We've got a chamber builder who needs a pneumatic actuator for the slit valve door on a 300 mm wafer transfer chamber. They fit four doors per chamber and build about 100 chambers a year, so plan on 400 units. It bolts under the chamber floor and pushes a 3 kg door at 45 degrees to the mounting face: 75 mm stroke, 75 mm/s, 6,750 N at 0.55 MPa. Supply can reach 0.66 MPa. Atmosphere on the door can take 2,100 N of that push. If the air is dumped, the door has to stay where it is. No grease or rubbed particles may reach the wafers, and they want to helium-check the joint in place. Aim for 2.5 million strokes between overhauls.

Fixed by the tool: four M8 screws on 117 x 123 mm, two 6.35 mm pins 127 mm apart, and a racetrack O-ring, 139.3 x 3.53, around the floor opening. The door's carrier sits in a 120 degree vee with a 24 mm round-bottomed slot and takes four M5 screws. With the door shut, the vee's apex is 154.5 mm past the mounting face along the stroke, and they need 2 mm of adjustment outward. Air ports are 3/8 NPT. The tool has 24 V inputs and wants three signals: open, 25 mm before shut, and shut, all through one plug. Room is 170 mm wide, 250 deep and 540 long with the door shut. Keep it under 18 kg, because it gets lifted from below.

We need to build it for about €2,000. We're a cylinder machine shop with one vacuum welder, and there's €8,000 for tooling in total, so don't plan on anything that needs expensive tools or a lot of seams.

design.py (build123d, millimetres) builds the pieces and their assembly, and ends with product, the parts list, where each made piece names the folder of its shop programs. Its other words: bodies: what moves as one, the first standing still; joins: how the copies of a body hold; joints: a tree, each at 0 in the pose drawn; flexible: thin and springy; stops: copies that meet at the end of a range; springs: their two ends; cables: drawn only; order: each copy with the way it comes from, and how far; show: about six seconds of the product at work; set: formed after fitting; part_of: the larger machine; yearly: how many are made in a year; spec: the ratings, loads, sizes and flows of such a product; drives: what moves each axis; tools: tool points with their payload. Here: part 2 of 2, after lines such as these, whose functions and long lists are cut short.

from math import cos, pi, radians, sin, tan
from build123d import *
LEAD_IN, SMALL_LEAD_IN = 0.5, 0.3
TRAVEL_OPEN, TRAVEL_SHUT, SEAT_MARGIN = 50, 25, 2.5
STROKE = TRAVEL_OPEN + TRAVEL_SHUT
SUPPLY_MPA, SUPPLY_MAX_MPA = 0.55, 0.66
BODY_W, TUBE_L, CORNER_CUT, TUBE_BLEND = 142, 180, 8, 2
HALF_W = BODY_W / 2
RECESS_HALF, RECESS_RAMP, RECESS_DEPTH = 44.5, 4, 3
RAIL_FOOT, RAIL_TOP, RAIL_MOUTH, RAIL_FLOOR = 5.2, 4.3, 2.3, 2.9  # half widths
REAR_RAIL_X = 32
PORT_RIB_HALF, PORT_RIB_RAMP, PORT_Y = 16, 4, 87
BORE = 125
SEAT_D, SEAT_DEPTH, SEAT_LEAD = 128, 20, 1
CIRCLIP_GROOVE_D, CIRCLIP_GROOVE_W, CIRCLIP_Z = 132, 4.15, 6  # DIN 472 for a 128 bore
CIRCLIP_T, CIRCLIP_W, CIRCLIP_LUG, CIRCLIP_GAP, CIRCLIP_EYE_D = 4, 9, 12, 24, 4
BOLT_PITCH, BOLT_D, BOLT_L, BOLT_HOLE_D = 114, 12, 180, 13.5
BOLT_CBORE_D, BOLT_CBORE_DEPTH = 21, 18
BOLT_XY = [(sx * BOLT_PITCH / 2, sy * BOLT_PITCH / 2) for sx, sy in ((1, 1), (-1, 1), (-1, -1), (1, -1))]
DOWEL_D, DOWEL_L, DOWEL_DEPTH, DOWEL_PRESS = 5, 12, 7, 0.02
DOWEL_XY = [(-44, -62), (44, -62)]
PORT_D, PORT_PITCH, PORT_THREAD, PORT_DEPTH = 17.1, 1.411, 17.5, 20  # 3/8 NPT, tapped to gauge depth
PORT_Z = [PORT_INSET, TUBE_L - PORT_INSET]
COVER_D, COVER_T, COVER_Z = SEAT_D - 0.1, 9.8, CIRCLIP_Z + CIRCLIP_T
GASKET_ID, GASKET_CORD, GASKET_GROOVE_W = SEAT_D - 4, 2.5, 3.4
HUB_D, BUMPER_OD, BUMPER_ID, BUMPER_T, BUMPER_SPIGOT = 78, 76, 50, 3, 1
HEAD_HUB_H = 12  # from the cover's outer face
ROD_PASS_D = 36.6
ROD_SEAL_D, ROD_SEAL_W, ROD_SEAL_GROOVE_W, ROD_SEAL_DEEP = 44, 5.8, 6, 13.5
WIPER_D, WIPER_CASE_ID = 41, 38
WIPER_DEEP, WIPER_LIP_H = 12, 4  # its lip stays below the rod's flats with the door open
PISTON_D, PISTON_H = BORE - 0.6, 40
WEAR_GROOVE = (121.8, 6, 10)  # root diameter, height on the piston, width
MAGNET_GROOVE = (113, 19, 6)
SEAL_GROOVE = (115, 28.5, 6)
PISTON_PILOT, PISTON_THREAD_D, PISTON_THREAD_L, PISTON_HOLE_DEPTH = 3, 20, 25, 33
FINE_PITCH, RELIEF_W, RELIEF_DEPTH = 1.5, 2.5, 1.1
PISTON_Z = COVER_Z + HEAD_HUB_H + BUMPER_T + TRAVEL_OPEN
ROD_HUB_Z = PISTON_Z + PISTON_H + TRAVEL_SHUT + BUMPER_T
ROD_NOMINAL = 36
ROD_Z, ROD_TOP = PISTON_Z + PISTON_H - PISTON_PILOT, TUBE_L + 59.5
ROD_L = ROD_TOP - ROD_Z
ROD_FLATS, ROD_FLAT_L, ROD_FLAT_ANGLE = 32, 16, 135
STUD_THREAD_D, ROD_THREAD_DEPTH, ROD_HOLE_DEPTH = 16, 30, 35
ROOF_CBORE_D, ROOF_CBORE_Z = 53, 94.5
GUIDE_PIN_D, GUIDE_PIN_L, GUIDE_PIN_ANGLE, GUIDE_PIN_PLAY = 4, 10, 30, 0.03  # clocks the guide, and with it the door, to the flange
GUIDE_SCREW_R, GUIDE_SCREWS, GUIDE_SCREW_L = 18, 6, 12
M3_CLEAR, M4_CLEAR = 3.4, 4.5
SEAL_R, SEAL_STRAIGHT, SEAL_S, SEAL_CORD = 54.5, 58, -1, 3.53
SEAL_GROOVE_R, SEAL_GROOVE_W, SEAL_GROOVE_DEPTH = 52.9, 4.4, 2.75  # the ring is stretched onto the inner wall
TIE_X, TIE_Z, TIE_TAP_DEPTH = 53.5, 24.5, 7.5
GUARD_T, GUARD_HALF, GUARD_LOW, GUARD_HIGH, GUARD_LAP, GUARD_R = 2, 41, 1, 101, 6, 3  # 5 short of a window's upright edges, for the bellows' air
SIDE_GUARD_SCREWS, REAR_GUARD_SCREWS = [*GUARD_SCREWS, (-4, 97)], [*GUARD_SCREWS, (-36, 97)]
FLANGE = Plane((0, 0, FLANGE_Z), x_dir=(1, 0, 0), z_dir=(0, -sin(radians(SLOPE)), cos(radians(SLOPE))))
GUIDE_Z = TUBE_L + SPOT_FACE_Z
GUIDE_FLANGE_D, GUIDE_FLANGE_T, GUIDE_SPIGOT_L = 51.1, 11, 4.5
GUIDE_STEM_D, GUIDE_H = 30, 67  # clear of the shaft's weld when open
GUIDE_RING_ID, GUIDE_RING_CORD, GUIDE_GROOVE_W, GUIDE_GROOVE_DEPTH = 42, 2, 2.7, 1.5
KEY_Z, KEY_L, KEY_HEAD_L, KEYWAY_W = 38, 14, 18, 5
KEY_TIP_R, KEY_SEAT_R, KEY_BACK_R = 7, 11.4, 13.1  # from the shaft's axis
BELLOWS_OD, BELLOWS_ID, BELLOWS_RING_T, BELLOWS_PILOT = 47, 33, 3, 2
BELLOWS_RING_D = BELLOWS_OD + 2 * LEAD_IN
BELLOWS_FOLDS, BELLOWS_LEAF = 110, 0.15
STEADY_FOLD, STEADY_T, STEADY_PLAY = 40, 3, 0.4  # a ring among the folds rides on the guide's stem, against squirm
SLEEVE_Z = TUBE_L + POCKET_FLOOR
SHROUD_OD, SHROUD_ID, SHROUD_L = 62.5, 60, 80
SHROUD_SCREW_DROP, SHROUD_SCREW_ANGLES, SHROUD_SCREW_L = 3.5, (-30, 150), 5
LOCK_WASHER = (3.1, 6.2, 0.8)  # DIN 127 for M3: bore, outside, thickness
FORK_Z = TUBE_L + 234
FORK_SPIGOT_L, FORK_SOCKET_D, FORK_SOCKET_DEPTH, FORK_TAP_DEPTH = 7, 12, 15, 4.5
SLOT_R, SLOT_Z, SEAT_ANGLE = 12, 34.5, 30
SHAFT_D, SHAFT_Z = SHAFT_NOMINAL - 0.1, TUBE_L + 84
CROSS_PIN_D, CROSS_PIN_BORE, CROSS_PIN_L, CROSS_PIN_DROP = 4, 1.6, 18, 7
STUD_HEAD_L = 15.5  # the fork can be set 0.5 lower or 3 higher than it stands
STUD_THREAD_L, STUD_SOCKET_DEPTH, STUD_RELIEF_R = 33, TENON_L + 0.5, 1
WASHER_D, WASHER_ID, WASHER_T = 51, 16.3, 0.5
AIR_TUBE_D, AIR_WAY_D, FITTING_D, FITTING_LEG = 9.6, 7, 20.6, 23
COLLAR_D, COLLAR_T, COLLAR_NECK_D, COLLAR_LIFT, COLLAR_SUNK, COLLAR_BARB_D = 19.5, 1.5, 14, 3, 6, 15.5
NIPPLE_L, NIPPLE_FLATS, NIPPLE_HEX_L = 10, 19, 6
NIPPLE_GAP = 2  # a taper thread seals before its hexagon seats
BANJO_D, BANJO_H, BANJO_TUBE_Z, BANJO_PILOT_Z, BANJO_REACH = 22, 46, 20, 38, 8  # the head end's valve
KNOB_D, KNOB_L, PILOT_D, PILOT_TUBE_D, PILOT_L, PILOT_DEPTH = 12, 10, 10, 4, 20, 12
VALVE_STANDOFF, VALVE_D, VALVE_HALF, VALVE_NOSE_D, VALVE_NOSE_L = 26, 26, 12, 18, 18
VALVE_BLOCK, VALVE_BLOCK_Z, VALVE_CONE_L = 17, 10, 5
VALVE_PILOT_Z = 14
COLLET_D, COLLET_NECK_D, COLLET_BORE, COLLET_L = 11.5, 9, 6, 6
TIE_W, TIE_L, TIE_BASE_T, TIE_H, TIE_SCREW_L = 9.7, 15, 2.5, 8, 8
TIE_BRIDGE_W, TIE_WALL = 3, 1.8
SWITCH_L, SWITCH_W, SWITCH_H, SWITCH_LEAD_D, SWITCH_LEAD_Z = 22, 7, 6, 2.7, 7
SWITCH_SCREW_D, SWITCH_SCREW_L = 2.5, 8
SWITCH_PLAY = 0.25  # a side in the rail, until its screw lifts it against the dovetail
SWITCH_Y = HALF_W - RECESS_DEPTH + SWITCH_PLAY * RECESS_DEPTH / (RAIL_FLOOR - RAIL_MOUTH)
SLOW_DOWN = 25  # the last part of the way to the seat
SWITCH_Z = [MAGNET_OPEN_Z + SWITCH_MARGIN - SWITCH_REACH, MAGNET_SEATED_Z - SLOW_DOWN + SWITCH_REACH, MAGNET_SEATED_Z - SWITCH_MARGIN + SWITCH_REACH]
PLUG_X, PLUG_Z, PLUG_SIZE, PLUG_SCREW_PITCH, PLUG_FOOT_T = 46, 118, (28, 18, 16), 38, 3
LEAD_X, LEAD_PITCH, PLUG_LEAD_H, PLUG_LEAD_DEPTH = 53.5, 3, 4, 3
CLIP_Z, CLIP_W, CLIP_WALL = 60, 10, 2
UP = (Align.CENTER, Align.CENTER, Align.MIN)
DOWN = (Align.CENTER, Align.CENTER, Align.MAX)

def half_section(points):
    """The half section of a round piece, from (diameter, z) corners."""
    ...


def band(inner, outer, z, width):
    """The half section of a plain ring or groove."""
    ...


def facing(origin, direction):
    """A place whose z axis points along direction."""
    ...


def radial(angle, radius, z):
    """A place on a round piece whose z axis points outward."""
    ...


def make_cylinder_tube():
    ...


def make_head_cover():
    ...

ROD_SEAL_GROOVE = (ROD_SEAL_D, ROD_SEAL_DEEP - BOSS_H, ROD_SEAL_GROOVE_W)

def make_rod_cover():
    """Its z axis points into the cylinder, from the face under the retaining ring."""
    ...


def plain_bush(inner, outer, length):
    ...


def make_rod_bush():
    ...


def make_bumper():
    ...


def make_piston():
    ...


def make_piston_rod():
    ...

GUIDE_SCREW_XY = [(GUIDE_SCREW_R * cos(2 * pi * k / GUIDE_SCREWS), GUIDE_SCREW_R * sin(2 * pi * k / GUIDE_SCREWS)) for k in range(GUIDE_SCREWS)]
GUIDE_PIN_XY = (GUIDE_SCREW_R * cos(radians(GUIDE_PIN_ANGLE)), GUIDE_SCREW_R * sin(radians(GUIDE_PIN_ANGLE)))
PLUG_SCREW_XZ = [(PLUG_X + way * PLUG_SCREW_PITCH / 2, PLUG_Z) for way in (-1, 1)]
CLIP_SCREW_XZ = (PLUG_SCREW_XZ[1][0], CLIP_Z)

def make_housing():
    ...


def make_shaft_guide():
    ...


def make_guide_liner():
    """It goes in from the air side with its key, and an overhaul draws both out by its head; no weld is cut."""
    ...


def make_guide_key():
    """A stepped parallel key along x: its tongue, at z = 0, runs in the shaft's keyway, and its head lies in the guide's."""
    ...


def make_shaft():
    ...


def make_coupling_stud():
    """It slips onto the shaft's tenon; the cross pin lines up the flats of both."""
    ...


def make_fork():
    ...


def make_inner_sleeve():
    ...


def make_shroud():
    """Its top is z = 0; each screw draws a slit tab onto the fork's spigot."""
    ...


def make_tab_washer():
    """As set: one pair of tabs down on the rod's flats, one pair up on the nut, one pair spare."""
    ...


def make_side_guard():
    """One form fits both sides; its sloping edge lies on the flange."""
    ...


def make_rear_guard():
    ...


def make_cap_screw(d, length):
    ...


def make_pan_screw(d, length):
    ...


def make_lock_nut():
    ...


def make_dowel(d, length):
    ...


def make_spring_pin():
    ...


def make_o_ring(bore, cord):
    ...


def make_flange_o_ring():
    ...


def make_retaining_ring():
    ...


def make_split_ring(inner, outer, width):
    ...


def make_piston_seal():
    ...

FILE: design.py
def make_rod_seal():
    """A U-cup, its lips toward +z."""
    lip, mid = ROD_NOMINAL - 1.1, (ROD_NOMINAL + ROD_SEAL_D) / 2
    cup = [(ROD_NOMINAL + 0.4, 0), (ROD_SEAL_D, 0), (ROD_SEAL_D, ROD_SEAL_W), (mid + 1.6, ROD_SEAL_W), (mid, ROD_SEAL_W / 2), (mid - 2, ROD_SEAL_W), (lip + 1, ROD_SEAL_W), (lip, ROD_SEAL_W - 1)]
    with BuildPart() as seal:
        revolve(half_section(cup), Axis.Z)
    return seal.part


def make_rod_wiper():
    case = [(ROD_PASS_D + 1, 0), (WIPER_D - 2 * LEAD_IN, 0), (WIPER_D, LEAD_IN), (WIPER_D, WIPER_DEEP), (WIPER_CASE_ID, WIPER_DEEP), (WIPER_CASE_ID, WIPER_LIP_H - 1)]
    with BuildPart() as wiper:
        revolve(half_section([*case, (ROD_NOMINAL + 1, WIPER_LIP_H), (ROD_NOMINAL - 0.7, WIPER_LIP_H)]), Axis.Z)
    return wiper.part


BELLOWS_Z = GUIDE_Z + GUIDE_FLANGE_T + BELLOWS_RING_T
BELLOWS_L = FORK_Z - FORK_SPIGOT_L - BELLOWS_RING_T - BELLOWS_Z


def make_bellows():
    """The welded diaphragms between the two end rings, with their steady ring."""
    rise = (BELLOWS_L - STEADY_T) / (2 * BELLOWS_FOLDS)
    wall = BELLOWS_LEAF * (BELLOWS_OD - BELLOWS_ID) / (rise + BELLOWS_LEAF)
    folds = [(BELLOWS_ID + wall if k % 2 else BELLOWS_OD, k * rise) for k in range(2 * BELLOWS_FOLDS + 1)]
    lower, upper = folds[:2 * STEADY_FOLD + 1], [(d, z + STEADY_T) for d, z in folds[2 * STEADY_FOLD:]]
    steady = [(GUIDE_STEM_D + STEADY_PLAY, z) for _, z in (lower[-1], upper[0])]
    inside = [*((d - wall, z) for d, z in lower), *steady, *((d - wall, z) for d, z in upper)]
    with BuildPart() as bellows:
        revolve(half_section([*lower, *upper, *inside[::-1]]), Axis.Z)
    return bellows.part


def make_bellows_ring():
    return plain_bush(BELLOWS_ID, BELLOWS_RING_D, BELLOWS_RING_T)


def fitting_leg():
    """The half section of one push-in socket, along z from the corner of an elbow."""
    return half_section([(0, 0), (FITTING_D - 4, 0), (FITTING_D - 4, FITTING_LEG - 15), (FITTING_D, FITTING_LEG - 13), (FITTING_D, FITTING_LEG - 0.5), (FITTING_D - 1, FITTING_LEG), (0, FITTING_LEG)])


def fitting_way():
    """The air way in that socket, with the tube's stop and the collar's seat."""
    seat = FITTING_LEG - COLLAR_SUNK
    return half_section([(0, 0), (AIR_WAY_D, 0), (AIR_WAY_D, AIR_WAY_D), (AIR_TUBE_D, AIR_WAY_D), (AIR_TUBE_D, seat), (COLLAR_BARB_D, seat), (COLLAR_BARB_D, seat + 2), (COLLAR_NECK_D, seat + 2), (COLLAR_NECK_D, FITTING_LEG), (0, FITTING_LEG)])


def make_release_collar():
    top = COLLAR_LIFT + COLLAR_T
    collar = [(AIR_TUBE_D, -COLLAR_SUNK), (COLLAR_BARB_D, -COLLAR_SUNK), (COLLAR_BARB_D, 2 - COLLAR_SUNK), (COLLAR_NECK_D, 2 - COLLAR_SUNK), (COLLAR_NECK_D, COLLAR_LIFT), (COLLAR_D, COLLAR_LIFT), (COLLAR_D, top), (AIR_TUBE_D + 3, top), (AIR_TUBE_D, top - 2)]
    with BuildPart() as part:
        revolve(half_section(collar), Axis.Z)
    return part.part


def nipple(length):
    """A 3/8 NPT nipple, screwed in up to z = 0, with its hexagon and a stem of this length above."""
    with BuildPart(mode=Mode.PRIVATE) as stem:
        with Locations((0, 0, NIPPLE_GAP)):
            Cylinder(PORT_D / 2, NIPPLE_L + NIPPLE_GAP, align=DOWN)
        Cylinder(COLLAR_NECK_D / 2, length, align=UP)
        with BuildSketch(Plane.XY.offset(NIPPLE_GAP)):
            RegularPolygon(NIPPLE_FLATS / 2, 6, major_radius=False)
        extrude(amount=NIPPLE_HEX_L)
    return stem.part


def pilot_socket():
    """The half section of a check valve's small push-in socket, along z from the valve's axis."""
    floor = PILOT_L - PILOT_DEPTH
    return half_section([(0, 0), (PILOT_D, 0), (PILOT_D, PILOT_L), (PILOT_TUBE_D, PILOT_L), (PILOT_TUBE_D, floor), (0, floor)])


def make_head_flow_control():
    """A banjo on its nipple: both sockets point to +x, the needle's knob to +z."""
    leg, small_leg = Plane.YZ.shift_origin((0, 0, BANJO_TUBE_Z)), Plane.YZ.shift_origin((0, 0, BANJO_PILOT_Z))
    foot = NIPPLE_GAP + NIPPLE_HEX_L
    with BuildPart() as valve:
        add(nipple(foot))
        revolve(band(0, BANJO_D, foot, BANJO_H - foot), Axis.Z)
        revolve(band(0, KNOB_D, BANJO_H, KNOB_L), Axis.Z)
        revolve(small_leg * pilot_socket(), Axis(small_leg.origin, small_leg.z_dir))
        revolve(leg.offset(BANJO_REACH) * fitting_leg(), Axis(leg.origin, leg.z_dir))
        revolve(leg.offset(BANJO_REACH) * fitting_way(), Axis(leg.origin, leg.z_dir), mode=Mode.SUBTRACT)
        with Locations(leg):
            Cylinder(AIR_WAY_D / 2, BANJO_REACH, align=UP, mode=Mode.SUBTRACT)
        revolve(band(0, AIR_WAY_D + 1, -NIPPLE_L, NIPPLE_L + BANJO_TUBE_Z + AIR_WAY_D), Axis.Z, mode=Mode.SUBTRACT)
    return valve.part


VALVE_MOUTH = VALVE_HALF + VALVE_NOSE_L


def make_flow_control():
    """Its tube socket points to +x, its needle's knob and its pilot socket to -x."""
    barrel = Plane.YZ.shift_origin((0, 0, VALVE_STANDOFF))
    small_leg = Plane((0, 0, VALVE_PILOT_Z), z_dir=(-1, 0, 0))
    knob = [(0, -VALVE_HALF - KNOB_L), (KNOB_D, -VALVE_HALF - KNOB_L), (KNOB_D, -VALVE_HALF)]
    body = [(VALVE_D + 2, -VALVE_HALF), (VALVE_D + 2, 5 - VALVE_HALF), (VALVE_D, 6 - VALVE_HALF), (VALVE_D, VALVE_HALF - 1), (VALVE_NOSE_D, VALVE_HALF - 1 + VALVE_CONE_L)]
    nose = [(VALVE_NOSE_D, VALVE_MOUTH - 1), (VALVE_NOSE_D - 2, VALVE_MOUTH), (0, VALVE_MOUTH)]
    way = [(0, -AIR_WAY_D), (COLLET_BORE, -AIR_WAY_D), (COLLET_BORE, VALVE_MOUTH - COLLET_L), (COLLET_NECK_D, VALVE_MOUTH - COLLET_L), (COLLET_NECK_D, VALVE_MOUTH), (0, VALVE_MOUTH)]
    with BuildPart() as valve:
        add(nipple(VALVE_BLOCK_Z))
        with Locations((0, 0, VALVE_BLOCK_Z)):
            Box(2 * VALVE_HALF - 2, VALVE_BLOCK, VALVE_STANDOFF - VALVE_BLOCK_Z, align=UP)
        revolve(barrel * half_section([*knob, *body, *nose]), Axis(barrel.origin, barrel.z_dir))
        revolve(small_leg * pilot_socket(), Axis(small_leg.origin, small_leg.z_dir))
        revolve(barrel * half_section(way), Axis(barrel.origin, barrel.z_dir), mode=Mode.SUBTRACT)
        with Locations(barrel.origin):
            Cylinder(AIR_WAY_D / 2, VALVE_STANDOFF + NIPPLE_L, align=DOWN, mode=Mode.SUBTRACT)
    return valve.part


def make_collet():
    collet = [(COLLET_BORE, -COLLET_L), (COLLET_NECK_D, -COLLET_L), (COLLET_NECK_D, 0), (COLLET_D + 1, 0), (COLLET_D + 1, 2), (COLLET_NECK_D, 2), (COLLET_NECK_D, COLLET_L - 2), (COLLET_D, COLLET_L - 2), (COLLET_D, COLLET_L), (COLLET_BORE + 1, COLLET_L), (COLLET_BORE, COLLET_L - 1)]
    with BuildPart() as part:
        revolve(half_section(collet), Axis.Z)
    return part.part


def make_tie_mount():
    """A base with a bridge at each end; the tie runs under both along y, over the screw's head."""
    with BuildPart() as mount:
        with BuildSketch():
            RectangleRounded(TIE_W, TIE_L, 1)
        extrude(amount=TIE_H)
        fillet(mount.edges().group_by(Axis.Z)[-1], LEAD_IN)
        with Locations((0, 0, TIE_BASE_T)):
            Box(TIE_W, TIE_L - 2 * TIE_BRIDGE_W, TIE_H, align=UP, mode=Mode.SUBTRACT)
            Box(TIE_W - 2 * TIE_WALL, TIE_L, TIE_H - TIE_BASE_T - TIE_WALL, align=UP, mode=Mode.SUBTRACT)
        Hole(M3_CLEAR / 2)
    return mount.part


def make_reed_switch():
    """It lies along z; its dovetail foot stands on y = 0, and its lead leaves toward +y."""
    with BuildPart() as switch:
        with BuildSketch():
            right = [(RAIL_FLOOR - SWITCH_PLAY, 0), (RAIL_MOUTH - SWITCH_PLAY, RECESS_DEPTH), (SWITCH_W / 2, RECESS_DEPTH), (SWITCH_W / 2, RECESS_DEPTH + SWITCH_H)]
            Polygon(*right, *[(-x, y) for x, y in right[::-1]], align=None)
        extrude(amount=SWITCH_L / 2, both=True)
        with Locations(facing((0, RECESS_DEPTH + SWITCH_H, -SWITCH_LEAD_Z), (0, 1, 0))):
            Hole(SWITCH_SCREW_D / 2)
    return switch.part


def make_set_screw(d, length):
    with BuildPart() as screw:
        Cylinder(d / 2, length, align=DOWN)
        chamfer(screw.edges().sort_by(Axis.Z)[0], d / 8)
        with BuildSketch():
            RegularPolygon(d / 4, 6, major_radius=False)
        extrude(amount=-d / 2, mode=Mode.SUBTRACT)
    return screw.part


def make_receptacle():
    """A keyed six-pole socket on a foot; the leads enter from -y, the plug from +z."""
    length, width, height = PLUG_SIZE
    with BuildPart() as receptacle:
        with BuildSketch():
            RectangleRounded(PLUG_SCREW_PITCH + 10, width, 3)
            with GridLocations(PLUG_SCREW_PITCH, 0, 2, 1):
                Circle(M4_CLEAR / 2, mode=Mode.SUBTRACT)
        extrude(amount=PLUG_FOOT_T)
        Box(length, width, height, align=UP)
        with BuildSketch(Plane.XY.offset(height)) as mouth:
            Rectangle(length - 12, width - 6)
            chamfer(mouth.vertices().group_by(Axis.Y)[0], 2)
            with GridLocations(4.2, 4.2, 3, 2):
                Circle(0.6, mode=Mode.SUBTRACT)
        extrude(amount=-height / 2, mode=Mode.SUBTRACT)
        with BuildSketch(Plane.XZ.offset(width / 2)):
            with Locations((PLUG_X - LEAD_X, PLUG_LEAD_H)):
                SlotOverall(3 * LEAD_PITCH, LEAD_PITCH)
        extrude(amount=-PLUG_LEAD_DEPTH, mode=Mode.SUBTRACT)
    return receptacle.part


def make_lead_clip():
    """A bridge beside a screw at the origin; it holds three leads, which run along y, against z = 0."""
    with BuildPart() as clip:
        Box(CLIP_W, CLIP_W, PLUG_FOOT_T, align=UP)
        Hole(M4_CLEAR / 2)
        with Locations((CLIP_SCREW_XZ[0] - LEAD_X, 0)):
            Box(3 * LEAD_PITCH + 2 * CLIP_WALL, CLIP_W, SWITCH_LEAD_D + CLIP_WALL, align=UP)
            Box(3 * LEAD_PITCH, CLIP_W, SWITCH_LEAD_D, align=UP, mode=Mode.SUBTRACT)
    return clip.part


ROD_COVER_AT = Location((0, 0, TUBE_L - COVER_Z), (180, 0, 0))
FLANGE_AT = Pos(0, 0, TUBE_L) * Location(FLANGE)
HEAD_PORT_AT = Location(Plane((0, PORT_Y, PORT_Z[0]), x_dir=(0, 0, 1), z_dir=(0, 1, 0)))
ROD_PORT_AT = Location(Plane((0, PORT_Y, PORT_Z[1]), x_dir=(-1, 0, 0), z_dir=(0, 1, 0)))
TIES_AT = [Location(Plane((x, -HALF_W, TUBE_L + TIE_Z), x_dir=(1, 0, 0), z_dir=(0, -1, 0))) for x in (-TIE_X, TIE_X)]
SIDE_GUARDS_AT = [Location(Plane((x, 0, TUBE_L), x_dir=(0, 1, 0), z_dir=(1, 0, 0))) for x in (-HALF_W - GUARD_T, HALF_W)]
REAR_GUARD_AT = Location(Plane((0, HALF_W + GUARD_T, TUBE_L), x_dir=(1, 0, 0), z_dir=(0, -1, 0)))
GUARD_SCREWS_AT = [
    *[facing((side * (HALF_W + GUARD_T), y, TUBE_L + z), (side, 0, 0)) for side in (-1, 1) for y, z in SIDE_GUARD_SCREWS],
    *[facing((x, HALF_W + GUARD_T, TUBE_L + z), (0, 1, 0)) for x, z in REAR_GUARD_SCREWS]]
PLUG_AT = Location(Plane((PLUG_X, HALF_W, TUBE_L + PLUG_Z), x_dir=(-1, 0, 0), z_dir=(0, 1, 0)))
CLIP_AT = Location(Plane((CLIP_SCREW_XZ[0], HALF_W, TUBE_L + CLIP_Z), x_dir=(-1, 0, 0), z_dir=(0, 1, 0)))
KEY_AT = Location(Plane((KEY_TIP_R, 0, GUIDE_Z + KEY_Z), x_dir=(0, 0, 1), z_dir=(1, 0, 0)))

if __name__ == "__main__":
    circlip, gasket, bumper = make_retaining_ring(), make_o_ring(GASKET_ID, GASKET_CORD), make_bumper()
    bolt, dowel, guide_screw = make_cap_screw(BOLT_D, BOLT_L), make_dowel(DOWEL_D, DOWEL_L), make_cap_screw(4, GUIDE_SCREW_L)
    shroud_screw, collar, switch = make_cap_screw(3, SHROUD_SCREW_L), make_release_collar(), make_reed_switch()
    tie_mount, tie_screw, plug_screw = make_tie_mount(), make_pan_screw(3, TIE_SCREW_L), make_cap_screw(4, 10)
    side_guard = make_side_guard()
    switch_screw, lock_washer = make_set_screw(SWITCH_SCREW_D, SWITCH_SCREW_L), make_split_ring(*LOCK_WASHER)
    assembly = Compound(children=[
        Location() * make_cylinder_tube(),  # Cylinder tube-1
        Pos(0, 0, COVER_Z) * make_head_cover(),  # Head cover-1
        ROD_COVER_AT * make_rod_cover(),  # Rod cover-1
        *[Pos(0, 0, z) * circlip for z in (CIRCLIP_Z, TUBE_L - COVER_Z)],  # Retaining ring
        *[Pos(0, 0, z) * gasket for z in (COVER_Z + COVER_T / 2, TUBE_L - COVER_Z - COVER_T / 2)],  # Cover O-ring
        *[Pos(0, 0, z) * bumper for z in (COVER_Z + HEAD_HUB_H, ROD_HUB_Z - BUMPER_T)],  # Bumper
        Pos(0, 0, ROD_HUB_Z - BUMPER_SPIGOT) * make_rod_bush(),  # Rod bush-1
        ROD_COVER_AT * Pos(0, 0, ROD_SEAL_GROOVE[1]) * make_rod_seal(),  # Rod seal-1
        Pos(0, 0, TUBE_L - WIPER_DEEP) * make_rod_wiper(),  # Rod wiper-1
        Pos(0, 0, PISTON_Z) * make_piston(),  # Piston-1
        Pos(0, 0, PISTON_Z + WEAR_GROOVE[1] + 0.1) * make_split_ring(WEAR_GROOVE[0], BORE - 0.1, WEAR_GROOVE[2] - 0.2),  # Wear ring-1
        Pos(0, 0, PISTON_Z + MAGNET_GROOVE[1] + 0.1) * make_split_ring(MAGNET_GROOVE[0], BORE - 2, MAGNET_GROOVE[2] - 0.2),  # Magnet ring-1
        Pos(0, 0, PISTON_Z + SEAL_GROOVE[1]) * make_piston_seal(),  # Piston seal-1
        Location((0, 0, ROD_Z), ROD_FLAT_ANGLE) * make_piston_rod(),  # Piston rod-1
        Location((0, 0, ROD_TOP), ROD_FLAT_ANGLE) * make_tab_washer(),  # Tab washer-1
        Location((0, 0, ROD_TOP + WASHER_T), ROD_FLAT_ANGLE) * make_lock_nut(),  # Lock nut-1
        Pos(0, 0, SHAFT_Z) * make_coupling_stud(),  # Coupling stud-1
        radial(0, -CROSS_PIN_L / 2, SHAFT_Z - CROSS_PIN_DROP) * make_spring_pin(),  # Cross pin-1
        Pos(0, 0, SHAFT_Z) * make_shaft(),  # Shaft-1
        Pos(0, 0, FORK_Z) * make_fork(),  # Fork-1
        Location((0, 0, FORK_Z), SHROUD_SCREW_ANGLES[0]) * make_shroud(),  # Shroud-1
        *[radial(angle, SHROUD_OD / 2, FORK_Z - SHROUD_SCREW_DROP) * lock_washer for angle in SHROUD_SCREW_ANGLES],  # Lock washer
        *[radial(angle, SHROUD_OD / 2 + LOCK_WASHER[2], FORK_Z - SHROUD_SCREW_DROP) * shroud_screw for angle in SHROUD_SCREW_ANGLES],  # Shroud screw
        Pos(0, 0, TUBE_L) * make_housing(),  # Housing-1
        *[facing((x, y, BOLT_CBORE_DEPTH), (0, 0, -1)) * bolt for x, y in BOLT_XY],  # Cylinder bolt
        *[Pos(x, y, TUBE_L - DOWEL_L / 2) * dowel for x, y in DOWEL_XY],  # Dowel
        FLANGE_AT * Pos(0, SEAL_S, SEAL_CORD / 2 - SEAL_GROOVE_DEPTH) * make_flange_o_ring(),  # Flange O-ring-1
        Pos(0, 0, GUIDE_Z) * make_shaft_guide(),  # Shaft guide-1
        Pos(*GUIDE_PIN_XY, GUIDE_Z - GUIDE_PIN_L / 2) * make_dowel(GUIDE_PIN_D, GUIDE_PIN_L),  # Guide dowel-1
        Pos(0, 0, GUIDE_Z) * make_guide_liner(),  # Guide liner-1
        KEY_AT * make_guide_key(),  # Guide key-1
        Pos(0, 0, GUIDE_Z + GUIDE_GROOVE_DEPTH - GUIDE_RING_CORD / 2) * make_o_ring(GUIDE_RING_ID, GUIDE_RING_CORD),  # Guide O-ring-1
        *[facing((x, y, TUBE_L + ROOF_CBORE_Z), (0, 0, -1)) * guide_screw for x, y in GUIDE_SCREW_XY],  # Guide screw
        Pos(0, 0, BELLOWS_Z - BELLOWS_RING_T) * make_bellows_ring(),  # Bellows foot ring-1
        Pos(0, 0, BELLOWS_Z) * make_bellows(),  # Bellows-1
        Pos(0, 0, BELLOWS_Z + BELLOWS_L) * make_bellows_ring(),  # Bellows head ring-1
        Pos(0, 0, SLEEVE_Z) * make_inner_sleeve(),  # Inner sleeve-1
        ROD_PORT_AT * make_flow_control(),  # Flow control-1
        ROD_PORT_AT * facing((VALVE_MOUTH, 0, VALVE_STANDOFF), (1, 0, 0)) * make_collet(),  # Flow control collet-1
        HEAD_PORT_AT * make_head_flow_control(),  # Head flow control-1
        HEAD_PORT_AT * facing((BANJO_REACH + FITTING_LEG, 0, BANJO_TUBE_Z), (1, 0, 0)) * collar,  # Head flow control collar-1
        *[at * side_guard for at in SIDE_GUARDS_AT],  # Side guard
        REAR_GUARD_AT * make_rear_guard(),  # Rear guard-1
        *[at * tie_screw for at in GUARD_SCREWS_AT],  # Guard screw
        *[at * tie_mount for at in TIES_AT],  # Tie mount
        *[at * Pos(0, 0, TIE_BASE_T) * tie_screw for at in TIES_AT],  # Tie mount screw
        *[Pos(REAR_RAIL_X, SWITCH_Y, z) * switch for z in SWITCH_Z],  # Reed switch
        *[facing((REAR_RAIL_X, HALF_W - RECESS_DEPTH + SWITCH_SCREW_L, z - SWITCH_LEAD_Z), (0, 1, 0)) * switch_screw for z in SWITCH_Z],  # Switch screw
        PLUG_AT * make_receptacle(),  # Receptacle-1
        *[facing((x, HALF_W + PLUG_FOOT_T, TUBE_L + z), (0, 1, 0)) * plug_screw for x, z in PLUG_SCREW_XZ],  # Receptacle screw
        CLIP_AT * make_lead_clip(),  # Lead clip-1
        CLIP_AT * Pos(0, 0, PLUG_FOOT_T) * plug_screw,  # Lead clip screw-1
    ])


def copies(name, count):
    return [f"{name}-{k + 1}" for k in range(count)]


def put(names, way=None, travel=None):
    """One step of the order of assembly."""
    step = {"put": [names] if isinstance(names, str) else names}
    return {**step, "from": list(way), "travel": travel} if way else step


def thread(male, d, pitch, start, end):
    return {"male": male, "d": d, "pitch": pitch, "from": [0, 0, start], "to": [0, 0, end]}


def switch_lead(k):
    """From a reed switch, in a loop that lets it be moved, up the rear and under the clip into the receptacle."""
    z, x, bend = SWITCH_Z[k] + SWITCH_LEAD_Z, LEAD_X + (1 - k) * LEAD_PITCH, 3.5 * SWITCH_LEAD_D
    y = SWITCH_Y + RECESS_DEPTH + SWITCH_H
    return {"d": SWITCH_LEAD_D, "finish": "dark grey plastic", "through": [
        ["frame", [REAR_RAIL_X, y, z], [0, 1, 0]],
        ["frame", [REAR_RAIL_X + bend, y + bend, z + 4], [1, 0, 0.8]],
        ["frame", [x, HALF_W + bend, z + 35], [0, -0.2, 1]],
        *[["frame", [x, HALF_W + SWITCH_LEAD_D / 2, TUBE_L + CLIP_Z + way * CLIP_W], [0, 0, 1]] for way in (-1, 1)],
        ["frame", [x, HALF_W + PLUG_LEAD_H, TUBE_L + PLUG_Z - PLUG_SIZE[1] / 2 + PLUG_LEAD_DEPTH], [0, 0, 1]]]}


ABOVE, BELOW, FRONT, REAR = (0, 0, 1), (0, 0, -1), (0, -1, 0), (0, 1, 0)
PISTON_AREA = pi * BORE**2 / 4
BELLOWS = f"edge-welded bellows AM350, {BELLOWS_OD} x {BELLOWS_ID}, {BELLOWS_FOLDS} folds of {BELLOWS_LEAF}, 54 to 140 long, 3 million strokes with 1 bar inside, with 316L weld rings and a lined steady ring"
FLOW_CONTROL = "meter-out flow control valve with pilot check and bleed button, 3/8 NPT with sealant, push-in 6, pilot 4, 1 MPa"
HEAD_FLOW_CONTROL = "meter-out flow control elbow with pilot check and bleed button, 3/8 NPT with sealant, 3/8 in tube, pilot 4, 1 MPa"
NPT_NIPPLE = [thread(True, PORT_D, PORT_PITCH, 0, -NIPPLE_L)]

product = {
    "name": "Pneumatic slit valve door actuator",
    "yearly": 400,
    "part_of": "wafer transfer chamber",
    "pieces": {
        "Cylinder tube": {"folder": "cylinder_tube", "material": "aluminium 6063-T6", "finish": "anodised aluminium"},
        "Head cover": {"folder": "head_cover", "material": "free-cutting steel 11SMnPb30", "finish": "nickel"},
        "Rod cover": {"folder": "rod_cover", "material": "free-cutting steel 11SMnPb30", "finish": "nickel"},
        "Bumper": {"folder": "bumper", "material": "rubber NBR", "finish": "black rubber"},
        "Rod bush": {"folder": "rod_bush", "material": "phosphor bronze", "finish": "bronze"},
        "Piston": {"folder": "piston", "material": "aluminium 6061-T6", "finish": "aluminium",
                   "threads": [thread(False, PISTON_THREAD_D, FINE_PITCH, PISTON_H - PISTON_PILOT, PISTON_H - PISTON_HOLE_DEPTH + 3)]},
        "Piston rod": {"folder": "piston_rod", "material": "steel C45", "finish": "chrome",
                       "threads": [thread(True, PISTON_THREAD_D, FINE_PITCH, -RELIEF_W, -PISTON_THREAD_L), thread(False, STUD_THREAD_D, FINE_PITCH, ROD_L, ROD_L - ROD_THREAD_DEPTH)]},
        "Tab washer": {"folder": "tab_washer", "material": "stainless steel 304", "finish": "stainless steel", "set": True},  # bent once the nut is jammed
        "Coupling stud": {"folder": "coupling_stud", "material": "stainless steel 420", "finish": "stainless steel",  # hardened and tempered
                          "threads": [thread(True, STUD_THREAD_D, FINE_PITCH, -STUD_HEAD_L - RELIEF_W, -STUD_HEAD_L - STUD_THREAD_L)]},
        "Shaft": {"folder": "shaft", "material": "stainless steel 316", "finish": "stainless steel"},
        "Fork": {"folder": "fork", "material": "stainless steel 316", "finish": "polished stainless steel"},
        "Shroud": {"folder": "shroud", "material": "aluminium 6061-T6", "finish": "aluminium"},
        "Housing": {"folder": "housing", "material": "aluminium 6061-T6", "finish": "aluminium"},
        "Shaft guide": {"folder": "shaft_guide", "material": "stainless steel 316", "finish": "stainless steel"},
        "Guide liner": {"folder": "guide_liner", "material": "phosphor bronze", "finish": "bronze"},  # packed with PFPE grease
        "Guide key": {"folder": "guide_key", "material": "phosphor bronze", "finish": "bronze"},
        "Inner sleeve": {"folder": "inner_sleeve", "material": "stainless steel 304", "finish": "polished stainless steel"},
        "Side guard": {"folder": "side_guard", "material": "aluminium 6061-T6", "finish": "aluminium"},
        "Rear guard": {"folder": "rear_guard", "material": "aluminium 6061-T6", "finish": "aluminium"},
        "Retaining ring": {"bought": f"internal circlip DIN 472 {SEAT_D}x{CIRCLIP_T}", "material": "spring steel", "finish": "blackened steel"},
        "Cover O-ring": {"bought": f"ORING {GASKET_ID}x{GASKET_CORD}", "material": "rubber NBR"},
        "Rod seal": {"bought": "pneumatic U-cup rod seal NBR 36x44x5.8", "material": "rubber NBR", "finish": "black rubber"},
        "Rod wiper": {"bought": "rod wiper NBR 36x41x12", "material": "rubber NBR", "finish": "black rubber"},
        "Piston seal": {"bought": "double-acting pneumatic piston seal NBR 125x115", "material": "rubber NBR", "finish": "black rubber"},
        "Wear ring": {"bought": "split piston wear ring 125, strip 9.8 x 1.55", "material": "acetal (POM)", "finish": "white plastic", "flexible": True},
        "Magnet ring": {"bought": "split rubber-bonded neodymium ring magnet 123x113x5.8, 0.6 T", "material": "rubber NBR", "finish": "dark grey plastic", "grams": 57},
        "Lock nut": {"bought": "ISO4035 M16x1.5", "finish": "stainless steel"},  # sold with this pitch as ISO 8675
        "Cross pin": {"bought": f"coiled spring pin, heavy duty, ISO 8748 {CROSS_PIN_D}x{CROSS_PIN_L}, 13.5 kN in double shear", "material": "stainless steel 420", "finish": "stainless steel"},
        "Guide dowel": {"bought": f"ISO2338 {GUIDE_PIN_D}x{GUIDE_PIN_L}", "finish": "stainless steel"},
        "Dowel": {"bought": f"ISO2338 {DOWEL_D}x{DOWEL_L}"},
        "Cylinder bolt": {"bought": f"ISO4762 M{BOLT_D}x{BOLT_L}"},
        "Guide screw": {"bought": f"ISO4762 M4x{GUIDE_SCREW_L}", "finish": "stainless steel"},
        "Shroud screw": {"bought": f"ISO4762 M3x{SHROUD_SCREW_L}", "finish": "stainless steel"},
        "Lock washer": {"bought": "split lock washer DIN 127 M3", "material": "stainless spring steel 301", "finish": "stainless steel"},
        "Guard screw": {"bought": f"ISO7045 M3x{TIE_SCREW_L}", "finish": "stainless steel"},
        "Receptacle screw": {"bought": "ISO4762 M4x10", "finish": "stainless steel"},
        "Lead clip screw": {"bought": "ISO4762 M4x10", "finish": "stainless steel"},
        "Tie mount screw": {"bought": f"ISO7045 M3x{TIE_SCREW_L}", "finish": "blackened steel"},
        "Flange O-ring": {"bought": "O-ring FKM AS568-254, 139.3 x 3.53", "material": "rubber FKM", "finish": "black rubber"},
        "Guide O-ring": {"bought": f"ORING {GUIDE_RING_ID}x{GUIDE_RING_CORD}", "material": "rubber FKM"},
        "Bellows": {"bought": BELLOWS, "material": "stainless spring steel 301", "finish": "stainless steel"},  # AM350
        "Bellows foot ring": {"bought": BELLOWS, "material": "stainless steel 316", "finish": "stainless steel"},
        "Bellows head ring": {"bought": BELLOWS, "material": "stainless steel 316", "finish": "stainless steel"},
        "Flow control": {"bought": FLOW_CONTROL, "material": "PBT-GF30", "finish": "black plastic", "grams": 70, "threads": NPT_NIPPLE},  # nipple and needle are brass
        "Flow control collet": {"bought": FLOW_CONTROL, "material": "acetal (POM)", "finish": "#c8141e plastic"},
        "Head flow control": {"bought": HEAD_FLOW_CONTROL, "material": "PBT-GF30", "finish": "#c9cac2 plastic", "grams": 100, "threads": NPT_NIPPLE},  # nipple and needle are brass
        "Head flow control collar": {"bought": HEAD_FLOW_CONTROL, "material": "acetal (POM)", "finish": "#f56414 plastic"},
        "Tie mount": {"bought": "screw-on cable tie mount, nylon", "material": "PA6", "finish": "black plastic"},
        "Reed switch": {"bought": "cylinder reed switch 24 V 40 mA, two-wire, closes at 2.5 mT", "material": "PBT-GF30", "finish": "black plastic",
                        "threads": [{"male": False, "d": SWITCH_SCREW_D, "pitch": 0.45, "from": [0, RECESS_DEPTH + SWITCH_H, -SWITCH_LEAD_Z], "to": [0, 0, -SWITCH_LEAD_Z]}]},
        "Switch screw": {"bought": f"ISO4026 M{SWITCH_SCREW_D}x{SWITCH_SCREW_L}"},
        "Receptacle": {"bought": "keyed six-pole receptacle 50 V 3 A, screw-on", "material": "PA6", "finish": "black plastic"},
        "Lead clip": {"bought": "screw-on flat cable clip, nylon, 9 x 2.7", "material": "PA6", "finish": "black plastic"},
    },
    "bodies": {
        "frame": ["Cylinder tube-1"],
        "ram": ["Piston-1", "Wear ring-1", "Magnet ring-1", "Piston seal-1", "Piston rod-1", "Tab washer-1", "Lock nut-1", "Coupling stud-1", "Cross pin-1",
                "Shaft-1", "Fork-1", "Bellows head ring-1", "Shroud-1", *copies("Lock washer", 2), *copies("Shroud screw", 2)],
    },
    "joins": [
        *[[name, "Cylinder tube-1", "snap"] for name in copies("Retaining ring", 2)],  # closed with pliers and let go in the groove
        ["Rod bush-1", "Rod cover-1", "press"],
        ["Rod wiper-1", "Rod cover-1", "press"],
        ["Flange O-ring-1", "Housing-1", "press"],  # stretched 2.4% onto the groove's inner wall
        ["Piston rod-1", "Piston-1", "glue"],  # locking compound on the thread and pilot
        ["Bumper-1", "Head cover-1", "glue"],
        ["Bumper-2", "Rod cover-1", "glue"],
        *[[name, "Cylinder tube-1", "press"] for name in copies("Dowel", 2)],
        ["Guide dowel-1", "Shaft guide-1", "press"],
        ["Guide liner-1", "Shaft guide-1", "press"],  # up to its head, led by the key in the guide's keyway
        ["Guide key-1", "Guide liner-1", "press"],  # down to the flat
        *[["Cross pin-1", name, "press"] for name in ("Coupling stud-1", "Shaft-1")],
        ["Shaft-1", "Fork-1", "weld"],  # TIG fillet
        ["Bellows head ring-1", "Fork-1", "weld"],  # vacuum-tight TIG seams
        ["Bellows foot ring-1", "Shaft guide-1", "weld"],
    ],

    "joints": [{"name": "stroke", "type": "slide", "on": "frame", "moves": "ram", "at": [0, 0, TUBE_L], "axis": [0, 0, 1], "range": [-TRAVEL_OPEN, TRAVEL_SHUT]}],
    "stops": [
        {"joint": "stroke", "at": -TRAVEL_OPEN, "between": ["Piston-1", "Bumper-1"]},
        {"joint": "stroke", "at": TRAVEL_SHUT, "between": ["Piston-1", "Bumper-2"]},
    ],
    "springs": [{"copy": "Bellows-1", "from": ["frame", [0, 0, BELLOWS_Z]], "to": ["ram", [0, 0, BELLOWS_Z + BELLOWS_L]]}],
    # Push at the usual and the highest supply, before seal friction; the pull is 8% less
    "drives": [{"joint": "stroke", "by": ["Cylinder tube-1", "Piston-1"], "rated": round(SUPPLY_MPA * PISTON_AREA), "peak": round(SUPPLY_MAX_MPA * PISTON_AREA), "speed": 75, "brake": False}],
    "tools": [{"on": "Fork-1", "at": [0, 0, FORK_Z + SLOT_Z], "payload_kg": 3}],
    # Air: 0.48 to 0.66 MPa from the tool's detented 5/2 valve; air at the head flow control shuts the door, air at the flow control opens it.
    # Each needle meters the exhaust of its own end, and is set to about 5 mm2 for 75 mm/s; the tool's own restrictor slows the landing.
    # The tool's tube to each valve also pilots the other's check. When the stop button dumps the supply both checks shut: the ram stays where it is, and a shut door stays pressed.
    # The supply is locked off and both ends are bled before a hand goes into the windows. The tool's tube comes down the rear into the head flow control.
    # Signals: 24 V DC from the tool's inputs, 40 mA a switch at most; no motor, brake or board on the unit.
    # Reed switch 1 (open): two-core lead 1, poles 1 and 2. Switch 2 (slow down): lead 2, poles 3 and 4. Switch 3 (shut): lead 3, poles 5 and 6.
    # Switch 1 is set to open 1 mm off the lower bumper, and switch 3 to close 1 mm before the seat; the tool latches switch 2, which closes 25 mm before it.
    "cables": [switch_lead(k) for k in range(3)],
    "order": [
        put("Cylinder tube-1"),
        {"group": "head end", "steps": [put("Head cover-1"), put("Cover O-ring-1", BELOW, 15), put("Bumper-1", ABOVE, 10)]},
        put("@head end", BELOW, 40),
        put("Retaining ring-1", BELOW, 20),
        {"group": "piston", "steps": [
            put("Piston-1"), put("Piston rod-1", ABOVE, 40), put("Magnet ring-1", BELOW, 30), put("Wear ring-1", BELOW, 20), put("Piston seal-1", ABOVE, 180)]},
        put("@piston", ABOVE, 120),
        {"group": "rod end", "steps": [
            put("Rod cover-1"), put("Rod bush-1", BELOW, 30), put("Rod seal-1", ABOVE, 25), put("Rod wiper-1", ABOVE, 10), put("Cover O-ring-2", ABOVE, 25), put("Bumper-2", BELOW, 10)]},
        put("@rod end", ABOVE, 110),
        put("Retaining ring-2", ABOVE, 80),
        put(copies("Dowel", 2), ABOVE, 15),
        put("Tab washer-1", ABOVE, 15),
        {"group": "bellows shaft", "steps": [
            put("Shaft guide-1"),
            put("Guide dowel-1", BELOW, 15),
            put(["Bellows foot ring-1", "Bellows-1", "Bellows head ring-1"], ABOVE, 70),
            {"group": "liner", "steps": [put("Guide liner-1"), put("Guide key-1", (1, 0, 0), 10)]},
            put("@liner", BELOW, 80),
            {"group": "fork", "steps": [put("Fork-1"), put("Shaft-1", BELOW, 20)]},
            put("@fork", ABOVE, 165),
            put("Coupling stud-1", BELOW, 20),
            put("Cross pin-1", (-1, 0, 0), 25),
            put("Guide O-ring-1", BELOW, 75),
            put("Inner sleeve-1", BELOW, 150),
            put("Shroud-1", BELOW, 210),
            *[put(f"{name}-{k + 1}", (cos(radians(a)), sin(radians(a)), 0), 12) for k, a in enumerate(SHROUD_SCREW_ANGLES) for name in ("Lock washer", "Shroud screw")]]},
        {"group": "wedge", "steps": [put("Housing-1"), put("@bellows shaft", ABOVE, 170), put(copies("Guide screw", GUIDE_SCREWS), BELOW, 115), put("Lock nut-1", BELOW, 75)]},
        put("@wedge", ABOVE, 70),  # with the ram down; the rod is then turned up onto the stud by its flats
        put(copies("Cylinder bolt", 4), BELOW, 205),
        *[put(name, BELOW, z + SWITCH_L) for name, z in list(zip(copies("Reed switch", 3), SWITCH_Z))[::-1]],
        put(copies("Switch screw", 3), REAR, 15),
        put(["Flow control-1", "Flow control collet-1"], REAR, 20),
        put(["Head flow control-1", "Head flow control collar-1"], REAR, 20),
        put("Receptacle-1", REAR, 20),
        put(copies("Receptacle screw", 2), REAR, 20),
        put("Lead clip-1", REAR, 20),
        put("Lead clip screw-1", REAR, 20),
        put(copies("Tie mount", 2), FRONT, 15),
        put(copies("Tie mount screw", 2), FRONT, 15),
        put("Side guard-1", (-1, 0, 0), 20),
        put(copies("Guard screw", 12)[:4], (-1, 0, 0), 20),
        put("Side guard-2", (1, 0, 0), 20),
        put(copies("Guard screw", 12)[4:8], (1, 0, 0), 20),
        put("Rear guard-1", REAR, 20),
        put(copies("Guard screw", 12)[8:], REAR, 20),
        {"put": ["Flange O-ring-1"], "path": [[0, -3, 3], [0, 0, 210]]},
    ],
    "show": [
        {"move": {"stroke": -TRAVEL_OPEN}, "seconds": 1},
        {"move": {"stroke": TRAVEL_SHUT - SEAT_MARGIN - SLOW_DOWN}, "seconds": 0.8},
        {"move": {"stroke": TRAVEL_SHUT - SEAT_MARGIN}, "seconds": 1.2},
        {"move": {"stroke": TRAVEL_SHUT - SEAT_MARGIN}, "seconds": 0.6},
        {"move": {"stroke": -TRAVEL_OPEN}, "seconds": 1.4},
        {"move": {"stroke": 0}, "seconds": 1},
    ],
    "spec": {
        "grams": 15000,
        "volts": 24,
        "mates": [["Cylinder tube-1", "NPT 3/8"]],
        "work": [{"drive": "stroke", "by": "fluid", "out": "stroke", "travel": STROKE, "newtons": 2100, "rated": round(SUPPLY_MPA * PISTON_AREA)}],
        "flows": [
            {"of": "air", "bar": 10 * SUPPLY_MAX_MPA, "in": [0, PORT_Y + BANJO_TUBE_Z, PORT_Z[0] + BANJO_REACH + FITTING_LEG], "out": [0, 0, PISTON_Z - 10], "bore": 6},
            {"of": "air", "bar": 10 * SUPPLY_MAX_MPA, "in": [-VALVE_MOUTH, PORT_Y + VALVE_STANDOFF, PORT_Z[1]], "out": [0, HUB_D / 2 + 10, PISTON_Z + PISTON_H + 10], "bore": 4},
        ],
        "loads": [{"on": "Fork-1", "newtons": round(SUPPLY_MAX_MPA * PISTON_AREA), "way": [0, 0, -1]},
                  {"on": "Fork-1", "newtons": round(SUPPLY_MAX_MPA * (PISTON_AREA - pi * ROD_NOMINAL**2 / 4)), "way": [0, 0, 1]},  # pulling on a door that sticks
                  {"in": "Cylinder tube-1", "bar": 10 * SUPPLY_MAX_MPA}],
    },
}
